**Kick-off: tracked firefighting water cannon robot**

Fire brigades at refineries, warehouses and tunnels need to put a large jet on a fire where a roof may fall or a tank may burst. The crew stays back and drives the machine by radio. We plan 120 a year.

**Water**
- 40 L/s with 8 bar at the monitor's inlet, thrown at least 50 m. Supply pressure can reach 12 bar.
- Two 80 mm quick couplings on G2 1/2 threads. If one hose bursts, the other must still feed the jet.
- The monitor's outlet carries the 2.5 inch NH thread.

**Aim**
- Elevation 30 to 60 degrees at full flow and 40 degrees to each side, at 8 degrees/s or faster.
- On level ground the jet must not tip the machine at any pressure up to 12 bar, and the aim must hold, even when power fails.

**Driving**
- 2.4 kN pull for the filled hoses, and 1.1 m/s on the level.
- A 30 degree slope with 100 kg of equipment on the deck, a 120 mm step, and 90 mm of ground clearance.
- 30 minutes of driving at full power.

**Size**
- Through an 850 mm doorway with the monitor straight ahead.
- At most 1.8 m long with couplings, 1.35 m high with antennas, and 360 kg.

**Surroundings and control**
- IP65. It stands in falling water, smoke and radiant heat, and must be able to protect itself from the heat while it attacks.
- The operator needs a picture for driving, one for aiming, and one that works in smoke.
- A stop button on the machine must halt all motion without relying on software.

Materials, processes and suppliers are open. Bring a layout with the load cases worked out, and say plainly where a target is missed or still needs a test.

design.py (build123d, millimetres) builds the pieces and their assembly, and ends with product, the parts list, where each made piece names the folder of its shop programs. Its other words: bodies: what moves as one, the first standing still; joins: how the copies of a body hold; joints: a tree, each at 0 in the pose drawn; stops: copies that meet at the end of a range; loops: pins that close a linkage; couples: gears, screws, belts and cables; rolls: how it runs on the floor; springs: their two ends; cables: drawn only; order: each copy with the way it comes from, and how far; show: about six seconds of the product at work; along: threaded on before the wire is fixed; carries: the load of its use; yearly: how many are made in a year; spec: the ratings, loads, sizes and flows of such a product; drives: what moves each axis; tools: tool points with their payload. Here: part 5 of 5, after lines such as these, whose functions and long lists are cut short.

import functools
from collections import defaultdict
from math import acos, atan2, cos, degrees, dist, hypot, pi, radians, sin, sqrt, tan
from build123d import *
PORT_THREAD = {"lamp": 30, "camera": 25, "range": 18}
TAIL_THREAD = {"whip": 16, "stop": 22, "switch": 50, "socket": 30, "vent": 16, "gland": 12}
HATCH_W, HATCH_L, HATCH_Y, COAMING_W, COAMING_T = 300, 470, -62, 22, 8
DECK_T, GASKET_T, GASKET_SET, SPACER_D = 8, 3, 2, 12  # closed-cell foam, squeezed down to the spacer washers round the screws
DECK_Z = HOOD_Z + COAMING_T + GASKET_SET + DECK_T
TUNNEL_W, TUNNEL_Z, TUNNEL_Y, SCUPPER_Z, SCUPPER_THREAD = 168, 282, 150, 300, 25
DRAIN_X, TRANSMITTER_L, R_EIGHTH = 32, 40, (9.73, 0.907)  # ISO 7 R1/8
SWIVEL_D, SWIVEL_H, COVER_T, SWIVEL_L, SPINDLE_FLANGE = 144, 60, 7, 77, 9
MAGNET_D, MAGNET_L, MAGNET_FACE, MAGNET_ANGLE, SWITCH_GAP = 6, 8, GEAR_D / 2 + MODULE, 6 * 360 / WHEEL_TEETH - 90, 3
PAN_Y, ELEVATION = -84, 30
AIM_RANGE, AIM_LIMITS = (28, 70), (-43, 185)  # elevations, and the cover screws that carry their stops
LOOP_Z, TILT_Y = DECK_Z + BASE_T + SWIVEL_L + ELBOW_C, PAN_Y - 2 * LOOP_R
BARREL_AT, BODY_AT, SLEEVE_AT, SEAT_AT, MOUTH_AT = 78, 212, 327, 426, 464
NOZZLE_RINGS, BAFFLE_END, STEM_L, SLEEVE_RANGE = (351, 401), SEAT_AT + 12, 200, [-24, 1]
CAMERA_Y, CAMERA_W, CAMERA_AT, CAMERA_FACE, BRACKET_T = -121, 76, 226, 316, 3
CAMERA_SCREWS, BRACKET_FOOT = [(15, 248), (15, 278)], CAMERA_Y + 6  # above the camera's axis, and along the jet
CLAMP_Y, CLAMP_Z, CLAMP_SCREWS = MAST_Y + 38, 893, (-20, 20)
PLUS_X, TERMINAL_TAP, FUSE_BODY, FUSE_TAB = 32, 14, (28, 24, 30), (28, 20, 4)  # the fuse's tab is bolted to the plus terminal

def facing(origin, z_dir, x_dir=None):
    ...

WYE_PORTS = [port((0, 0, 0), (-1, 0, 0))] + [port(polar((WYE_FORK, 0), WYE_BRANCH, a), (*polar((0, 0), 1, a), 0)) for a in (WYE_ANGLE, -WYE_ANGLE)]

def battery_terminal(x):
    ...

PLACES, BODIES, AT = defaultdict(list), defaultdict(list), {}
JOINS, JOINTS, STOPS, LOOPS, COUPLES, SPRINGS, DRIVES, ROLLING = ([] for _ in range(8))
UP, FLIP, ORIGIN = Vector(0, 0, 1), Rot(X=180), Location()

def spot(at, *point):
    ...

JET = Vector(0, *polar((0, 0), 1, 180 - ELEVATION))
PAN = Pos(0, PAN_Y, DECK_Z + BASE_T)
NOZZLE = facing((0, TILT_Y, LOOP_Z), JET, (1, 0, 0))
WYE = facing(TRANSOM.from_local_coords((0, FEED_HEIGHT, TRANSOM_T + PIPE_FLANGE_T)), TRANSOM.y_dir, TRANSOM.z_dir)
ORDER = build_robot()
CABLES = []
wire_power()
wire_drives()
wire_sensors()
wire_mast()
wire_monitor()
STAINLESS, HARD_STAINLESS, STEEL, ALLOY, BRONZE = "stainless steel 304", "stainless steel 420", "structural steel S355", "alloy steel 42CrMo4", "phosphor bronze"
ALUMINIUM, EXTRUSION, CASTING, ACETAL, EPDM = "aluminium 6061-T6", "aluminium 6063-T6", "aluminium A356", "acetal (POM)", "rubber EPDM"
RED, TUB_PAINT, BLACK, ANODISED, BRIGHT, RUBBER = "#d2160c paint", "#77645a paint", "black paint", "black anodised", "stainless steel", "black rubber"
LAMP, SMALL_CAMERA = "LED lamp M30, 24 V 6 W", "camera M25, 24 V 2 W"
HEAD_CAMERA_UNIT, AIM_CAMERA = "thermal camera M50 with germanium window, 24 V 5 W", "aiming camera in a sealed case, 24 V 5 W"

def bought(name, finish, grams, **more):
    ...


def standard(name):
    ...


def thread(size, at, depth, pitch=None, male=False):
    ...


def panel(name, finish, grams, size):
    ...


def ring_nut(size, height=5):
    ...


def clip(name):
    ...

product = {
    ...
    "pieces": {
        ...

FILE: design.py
        "Main switch": panel("main isolator switch 60 V 200 A, lockable, IP67", "black plastic", 220, TAIL_THREAD["switch"]),
        "Lamp": panel(LAMP, BLACK, 90, PORT_THREAD["lamp"]),
        "Lamp lens": bought(LAMP, "white plastic", 5),
        "Nose camera": panel(SMALL_CAMERA, BLACK, 60, PORT_THREAD["camera"]),
        "Nose camera glass": bought(SMALL_CAMERA, "#101418 plastic", 3, material="glass"),
        "Range sensor": panel("ultrasonic range sensor M18, 24 V", BRIGHT, 50, PORT_THREAD["range"]),
        "Whip": panel("whip antenna 900 MHz on a swivel base", BLACK, 150, TAIL_THREAD["whip"]),
        "Stop button": panel("emergency stop switch 22 mm, two break contacts 24 V 5 A, IP67", "red plastic", 70, TAIL_THREAD["stop"]),
        "Charging socket": panel("charging socket 60 V 30 A with cap, IP67", "black plastic", 70, TAIL_THREAD["socket"]),
        "Head camera": panel(HEAD_CAMERA_UNIT, BRIGHT, 260, 50),
        "Head camera window": bought(HEAD_CAMERA_UNIT, "#101418 plastic", 24),
        "Gas sensor": panel("gas and temperature sensor M30, 24 V 1 W", BLACK, 120, 30),
        "Head vent": bought("self-adhesive membrane vent with stainless gauze, IP67", BRIGHT, 3),
        "Nozzle camera": bought(AIM_CAMERA, BLACK, 520, threads=[thread(5, facing((side * CAMERA_W / 2, y, z), (side, 0, 0)), 10) for side in (-1, 1) for y, z in CAMERA_SCREWS]),
        "Nozzle camera bezel": bought(AIM_CAMERA, BRIGHT, 110),
        "Nozzle camera glass": bought(AIM_CAMERA, "#101418 plastic", 12, material="glass"),
        "Battery": bought("lithium iron phosphate battery pack 51.2 V 60 Ah with BMS protection, thermistor and two handles", "#2a4f8f paint", 31000, threads=[thread(8, battery_terminal(PLUS_X), TERMINAL_TAP)]),
        "Terminal fuse": bought("terminal fuse 160 A, 80 V, in an insulated holder for an M8 terminal", "red plastic", 70),
        "Track driver": bought("servo driver 48 V 50 A, 100 A peak, CAN, with safe torque off", ANODISED, 750),
        "Converter": bought("DC converter 48 V to 24 V 20 A", "aluminium", 320),
        "Radio": bought("radio modem and video transmitter 24 V 6 W", "grey paint", 200),
        "Contactor": bought("DC contactor 200 A with mirror contact, coil 24 V 4 W", "black plastic", 300),
        "Precharge relay": bought("precharge relay 60 V 5 A with resistor 47 ohm, coil 24 V 1 W", "black plastic", 60),
        "Fuse holder": bought("fuse holder with fuses 125 A and 15 A, 80 V", "red plastic", 60),
        "Towing eye": bought("eye bolt DIN 580 M12", BRIGHT, 180, material=STAINLESS, threads=[thread(12, ORIGIN, 20.5, male=True)]),
        "Breather": panel("membrane breather M16, IP67", "black plastic", 8, TAIL_THREAD["vent"]),
        "Leak sensor": bought("leak sensor 24 V, potted", "black plastic", 15),
        "Grommet": bought("cable grommet for a 20 hole", RUBBER, 3, material=EPDM),
        "Drain plug": bought("screw plug DIN 910 M12 x 1.5 with captive seal", BRIGHT, 20, material=STAINLESS, threads=[thread(12, ORIGIN, 9, 1.5, True)]),
        "Scupper valve": panel("one-way drain valve M25, IP66", "black plastic", 20, SCUPPER_THREAD),
        "Drain valve": bought("automatic drain valve R1/8, shut by pressure", BRIGHT, 25, material=STAINLESS, threads=[thread(R_EIGHTH[0], ORIGIN, 8, R_EIGHTH[1], True)]),
        "Pressure transmitter": bought("pressure sensor R1/8, 0 to 16 bar, 24 V, IP67", BLACK, 60, material=STAINLESS, threads=[thread(R_EIGHTH[0], ORIGIN, 8, R_EIGHTH[1], True)]),
        "Spray nozzle": bought("full-cone spray nozzle R1/8, 120 degrees, 10 L/min at 8 bar", BRIGHT, 8, material=STAINLESS, threads=[thread(R_EIGHTH[0], ORIGIN, 8, R_EIGHTH[1], True)]),
        "Grease nipple": bought("grease nipple DIN 71412 A M6", BRIGHT, 3, material=STAINLESS, threads=[thread(6, ORIGIN, 6, male=True)]),
        "Mast gland": bought("cable gland M20 x 1.5 with a seal for three cables, IP68", BRIGHT, 45, material=STAINLESS, threads=[thread(20, ORIGIN, 9, 1.5, True)]),
        "Cable clamp": bought("strain relief block for one cable, with M5 inserts", "black plastic", 32, threads=[thread(5, Pos(Y=y) * FLIP, 9) for y in CLAMP_SCREWS]),
        "Set screw M6x8": standard("set screw with nylon tip, M6 x 8") | {"threads": [thread(6, ORIGIN, 8, male=True)]},
        "Spacer washer": standard(f"spacer washer 6.4 x {SPACER_D} x {GASKET_SET}"),
        "Shim pack": standard("shim rings DIN 988, 22 x 32 x 1, chosen at assembly"),
        "Bonded seal 8": standard("bonded sealing washer 8.7 x 14 x 1"),
        "Locking washer 8": standard("wedge-locking washer pair DIN 25201, 8.7 x 13.5 x 2"),
        "Locking washer 10": standard("wedge-locking washer pair DIN 25201, 10.7 x 16.6 x 2"),
        "Cable gland": standard("GLAND M12"),
        "Deck socket": bought("keyed panel connector M12, 2 power contacts 6 A and 4 signal contacts, IP68", BRIGHT, 18, threads=[thread(12, ORIGIN, DECK_T, 1.5, True), thread(12, Pos(Z=13), 9, 1, True)]),
        "Deck plug": bought("keyed cable connector M12, moulded on, IP68", BRIGHT, 16, threads=[thread(12, Pos(Z=13), 8, 1)]),
        "Bearing 6004 inner ring": bought("stainless ball bearing 6004-2RS", BRIGHT, 21),
        "Bearing 6004 outer ring": bought("stainless ball bearing 6004-2RS", BRIGHT, 48),
        "Bearing 7201 inner ring": bought("angular contact ball bearing 7201-2RS", "steel", 12),
        "Bearing 7201 outer ring": bought("angular contact ball bearing 7201-2RS", "steel", 25),
        "Bearing 6207 inner ring": bought("ball bearing 6207-2RS", "steel", 90),
        "Bearing 6207 outer ring": bought("ball bearing 6207-2RS", "steel", 200),
        "Bearing 6815 inner ring": bought("ball bearing 6815-2RS", "steel", 50),
        "Bearing 6815 outer ring": bought("ball bearing 6815-2RS", "steel", 100),
        "Bearing 16015 inner ring": bought("ball bearing 16015", "steel", 150),
        "Bearing 16015 outer ring": bought("ball bearing 16015", "steel", 310),
        "Bearing F6901 inner ring": bought("ball bearing F6901-2RS", "steel", 4),
        "Bearing F6901 outer ring": bought("ball bearing F6901-2RS", "steel", 8),
        "Shaft seal": bought("double-lip shaft seal 42 x 62 x 8", RUBBER, 18, material="rubber NBR"),
        "Rotary seal": bought("rotary shaft seal 70 x 81 x 4.2, PTFE ring on an NBR energiser, 200 bar", RUBBER, 8, material="rubber NBR"),
        "Circlip 35": clip("circlip DIN 471 35 x 1.5"),
        "Circlip 42": clip("circlip DIN 472 42 x 1.75"),
        "Circlip 72": clip("circlip DIN 472 72 x 2.5"),
        "Circlip 75": clip("circlip DIN 471 75 x 2.5"),
        "Key 8x7x56": {"bought": "parallel key DIN 6885 A 8x7x56", "material": "steel C45", "finish": "steel"},
        "Key 10x8x45": {"bought": "parallel key DIN 6885 A 10x8x45", "material": "steel C45", "finish": "steel"},
        "Key 6x6x16": {"bought": "parallel key DIN 6885 A 6x6x16", "material": "steel C45", "finish": "steel"},
        "O-ring 9.5x1.5": {"bought": "ORING 9.5x1.5", "material": "rubber NBR"},
        "O-ring 10x2": {"bought": "ORING 10x2", "material": "rubber NBR"},
        "O-ring 16x2": {"bought": "ORING 16x2", "material": "rubber NBR"},
        "O-ring 70x3.5": {"bought": "ORING 70x3.5", "material": "rubber NBR"},
        "O-ring 76x2.5": {"bought": "ORING 76x2.5", "material": "rubber NBR"},
        "O-ring 80x2.5": {"bought": "ORING 80x2.5", "material": "rubber NBR"},
        "O-ring 86x2.5": {"bought": "ORING 86x2.5", "material": "rubber NBR"},
        "O-ring 98x3.5": {"bought": "ORING 98x3.5", "material": "rubber NBR"},
        "O-ring 123x2.5": {"bought": "ORING 123x2.5", "material": "rubber NBR"},
        "O-ring 150x2.5": {"bought": "ORING 150x2.5", "material": "rubber NBR"},
        "Magnet": {"bought": f"MAGNET {MAGNET_D}x{MAGNET_L}"},
        "Fork pin": standard("ISO2338 10x30"),
        "Board standoff": {"bought": "STANDOFF M3x12"},
        "Baffle stem": standard(f"ROD M12x{STEM_L}"),
        "Washer 6": {"bought": "washer DIN 9021 M6", "material": STAINLESS, "finish": BRIGHT},
        "Washer 8": standard("ISO7089 M8"),
        "Lock nut M8": standard("ISO7040 M8"),
        "Lock nut M10": standard("ISO7040 M10"),
        "Lock nut M12": standard("ISO7040 M12"),
        "Thin nut M10": standard("ISO4035 M10"),
        "Thin nut M12": standard("ISO4035 M12"),
        "Ring nut M12": ring_nut(12, 4),
        "Ring nut M16": ring_nut(16),
        "Ring nut M18": ring_nut(18),
        "Ring nut M20": ring_nut(20),
        "Ring nut M22": ring_nut(22),
        "Ring nut M25": ring_nut(25),
        "Ring nut M30": ring_nut(30),
        "Ring nut M50": ring_nut(50),
        "Button screw M5x10": standard("ISO7380 M5x10"),
        "Button screw M5x16": standard("ISO7380 M5x16"),
        "Button screw M6x12": standard("ISO7380 M6x12"),
        "Button screw M6x16": standard("ISO7380 M6x16"),
        "Cap screw M3x6": standard("ISO4762 M3x6"),
        "Cap screw M4x8": standard("ISO4762 M4x8"),
        "Cap screw M4x65": standard("ISO4762 M4x65"),
        "Cap screw M5x12": standard("ISO4762 M5x12"),
        "Cap screw M5x16": standard("ISO4762 M5x16"),
        "Cap screw M5x20": standard("ISO4762 M5x20"),
        "Cap screw M5x30": standard("ISO4762 M5x30"),
        "Cap screw M6x14": standard("ISO4762 M6x14"),
        "Cap screw M6x20": standard("ISO4762 M6x20"),
        "Cap screw M8x16": standard("ISO4762 M8x16"),
        "Cap screw M8x20": standard("ISO4762 M8x20"),
        "Cap screw M8x25": standard("ISO4762 M8x25"),
        "Cap screw M8x35": standard("ISO4762 M8x35"),
        "Cap screw M8x40": standard("ISO4762 M8x40"),
        "Cap screw M8x60": standard("ISO4762 M8x60"),
        "Cap screw M12x25": standard("ISO4762 M12x25"),
        "Countersunk screw M4x10": standard("ISO10642 M4x10"),
        "Countersunk screw M5x16": standard("ISO10642 M5x16"),
        "Countersunk screw M6x14": standard("ISO10642 M6x14"),
        "Hex bolt M8x25": standard("ISO4017 M8x25"),
        "Hex bolt M10x20": standard("ISO4017 M10x20"),
        "Hex bolt M10x25": standard("ISO4017 M10x25"),
        "Hex bolt M10x70": standard("ISO4017 M10x70"),
        "Hex bolt M10x80": standard("ISO4017 M10x80"),
        "Hex bolt M10x100": standard("ISO4017 M10x100"),
    },
    "bodies": BODIES,
    "joins": JOINS,
    "joints": JOINTS,
    "stops": STOPS,
    "loops": LOOPS,
    "couples": COUPLES,
    "springs": SPRINGS,
    "drives": DRIVES,
    "rolls": {"along": [0, -1, 0], "wheels": ROLLING},
    "tools": [{"on": "Deck plate-1", "at": [0, HATCH_Y, DECK_Z], "payload_kg": 100},
              {"on": "Nozzle body-1", "at": spot(NOZZLE, 0, 0, SEAT_AT), "payload_kg": 1.7}],  # the water in the nozzle, taken at its seat
    "carries": [{"on": ["Deck plate-1"], "newtons": 1000}],
    "cables": CABLES,
    "order": ORDER,
    "show": [
        {"move": {"roll": 600, "head": 60}, "seconds": 1.5},
        {"move": {"pan": -40, "tilt": AIM_RANGE[0] - ELEVATION, "head": -50}, "seconds": 1.2},
        {"move": {"pan": 40, "tilt": 10, "sleeve": SLEEVE_RANGE[0]}, "seconds": 1.5},
        {"move": {"pan": 0, "tilt": 38, "head": 0}, "seconds": 1},
        {"move": {"tilt": 0, "sleeve": 0}, "seconds": 0.8},
    ],
    "spec": {
        "grams": 300000,
        "volts": 48, "watts": 4300, "ip": 65,
        # 12 bar at most at the inlets; the narrowest place is the nozzle's ring gap
        "flows": [{"of": "water", "bar": 12, "in": spot(WYE * plane.location, 0, 0, 130), "out": spot(NOZZLE, 47, 0, MOUTH_AT - 20), "bore": 4} for plane in WYE_PORTS[1:]],
        # At 8 bar the hull pitches 2 degrees, and the rear arms just reach their buffers.
        "loads": [{"on": "Nozzle body-1", "newtons": 2400, "way": -JET, "at": spot(NOZZLE, 0, 0, SEAT_AT)},
                  {"on": "Outlet adapter-1", "newtons": 1600, "way": [0, 1, 0], "at": [0, TILT_Y - BARREL_AT, LOOP_Z]},
                  {"on": "Spindle-1", "newtons": 4600, "way": UP, "at": spot(PAN, 0, 0, SWIVEL_L)},  # 12 bar on the rotary seal
                  {"on": "Towing eye-1", "newtons": 2400, "way": [0, 1, 0], "at": spot(AT["Towing eye-1"], 0, 0, 26)}],
    },
}
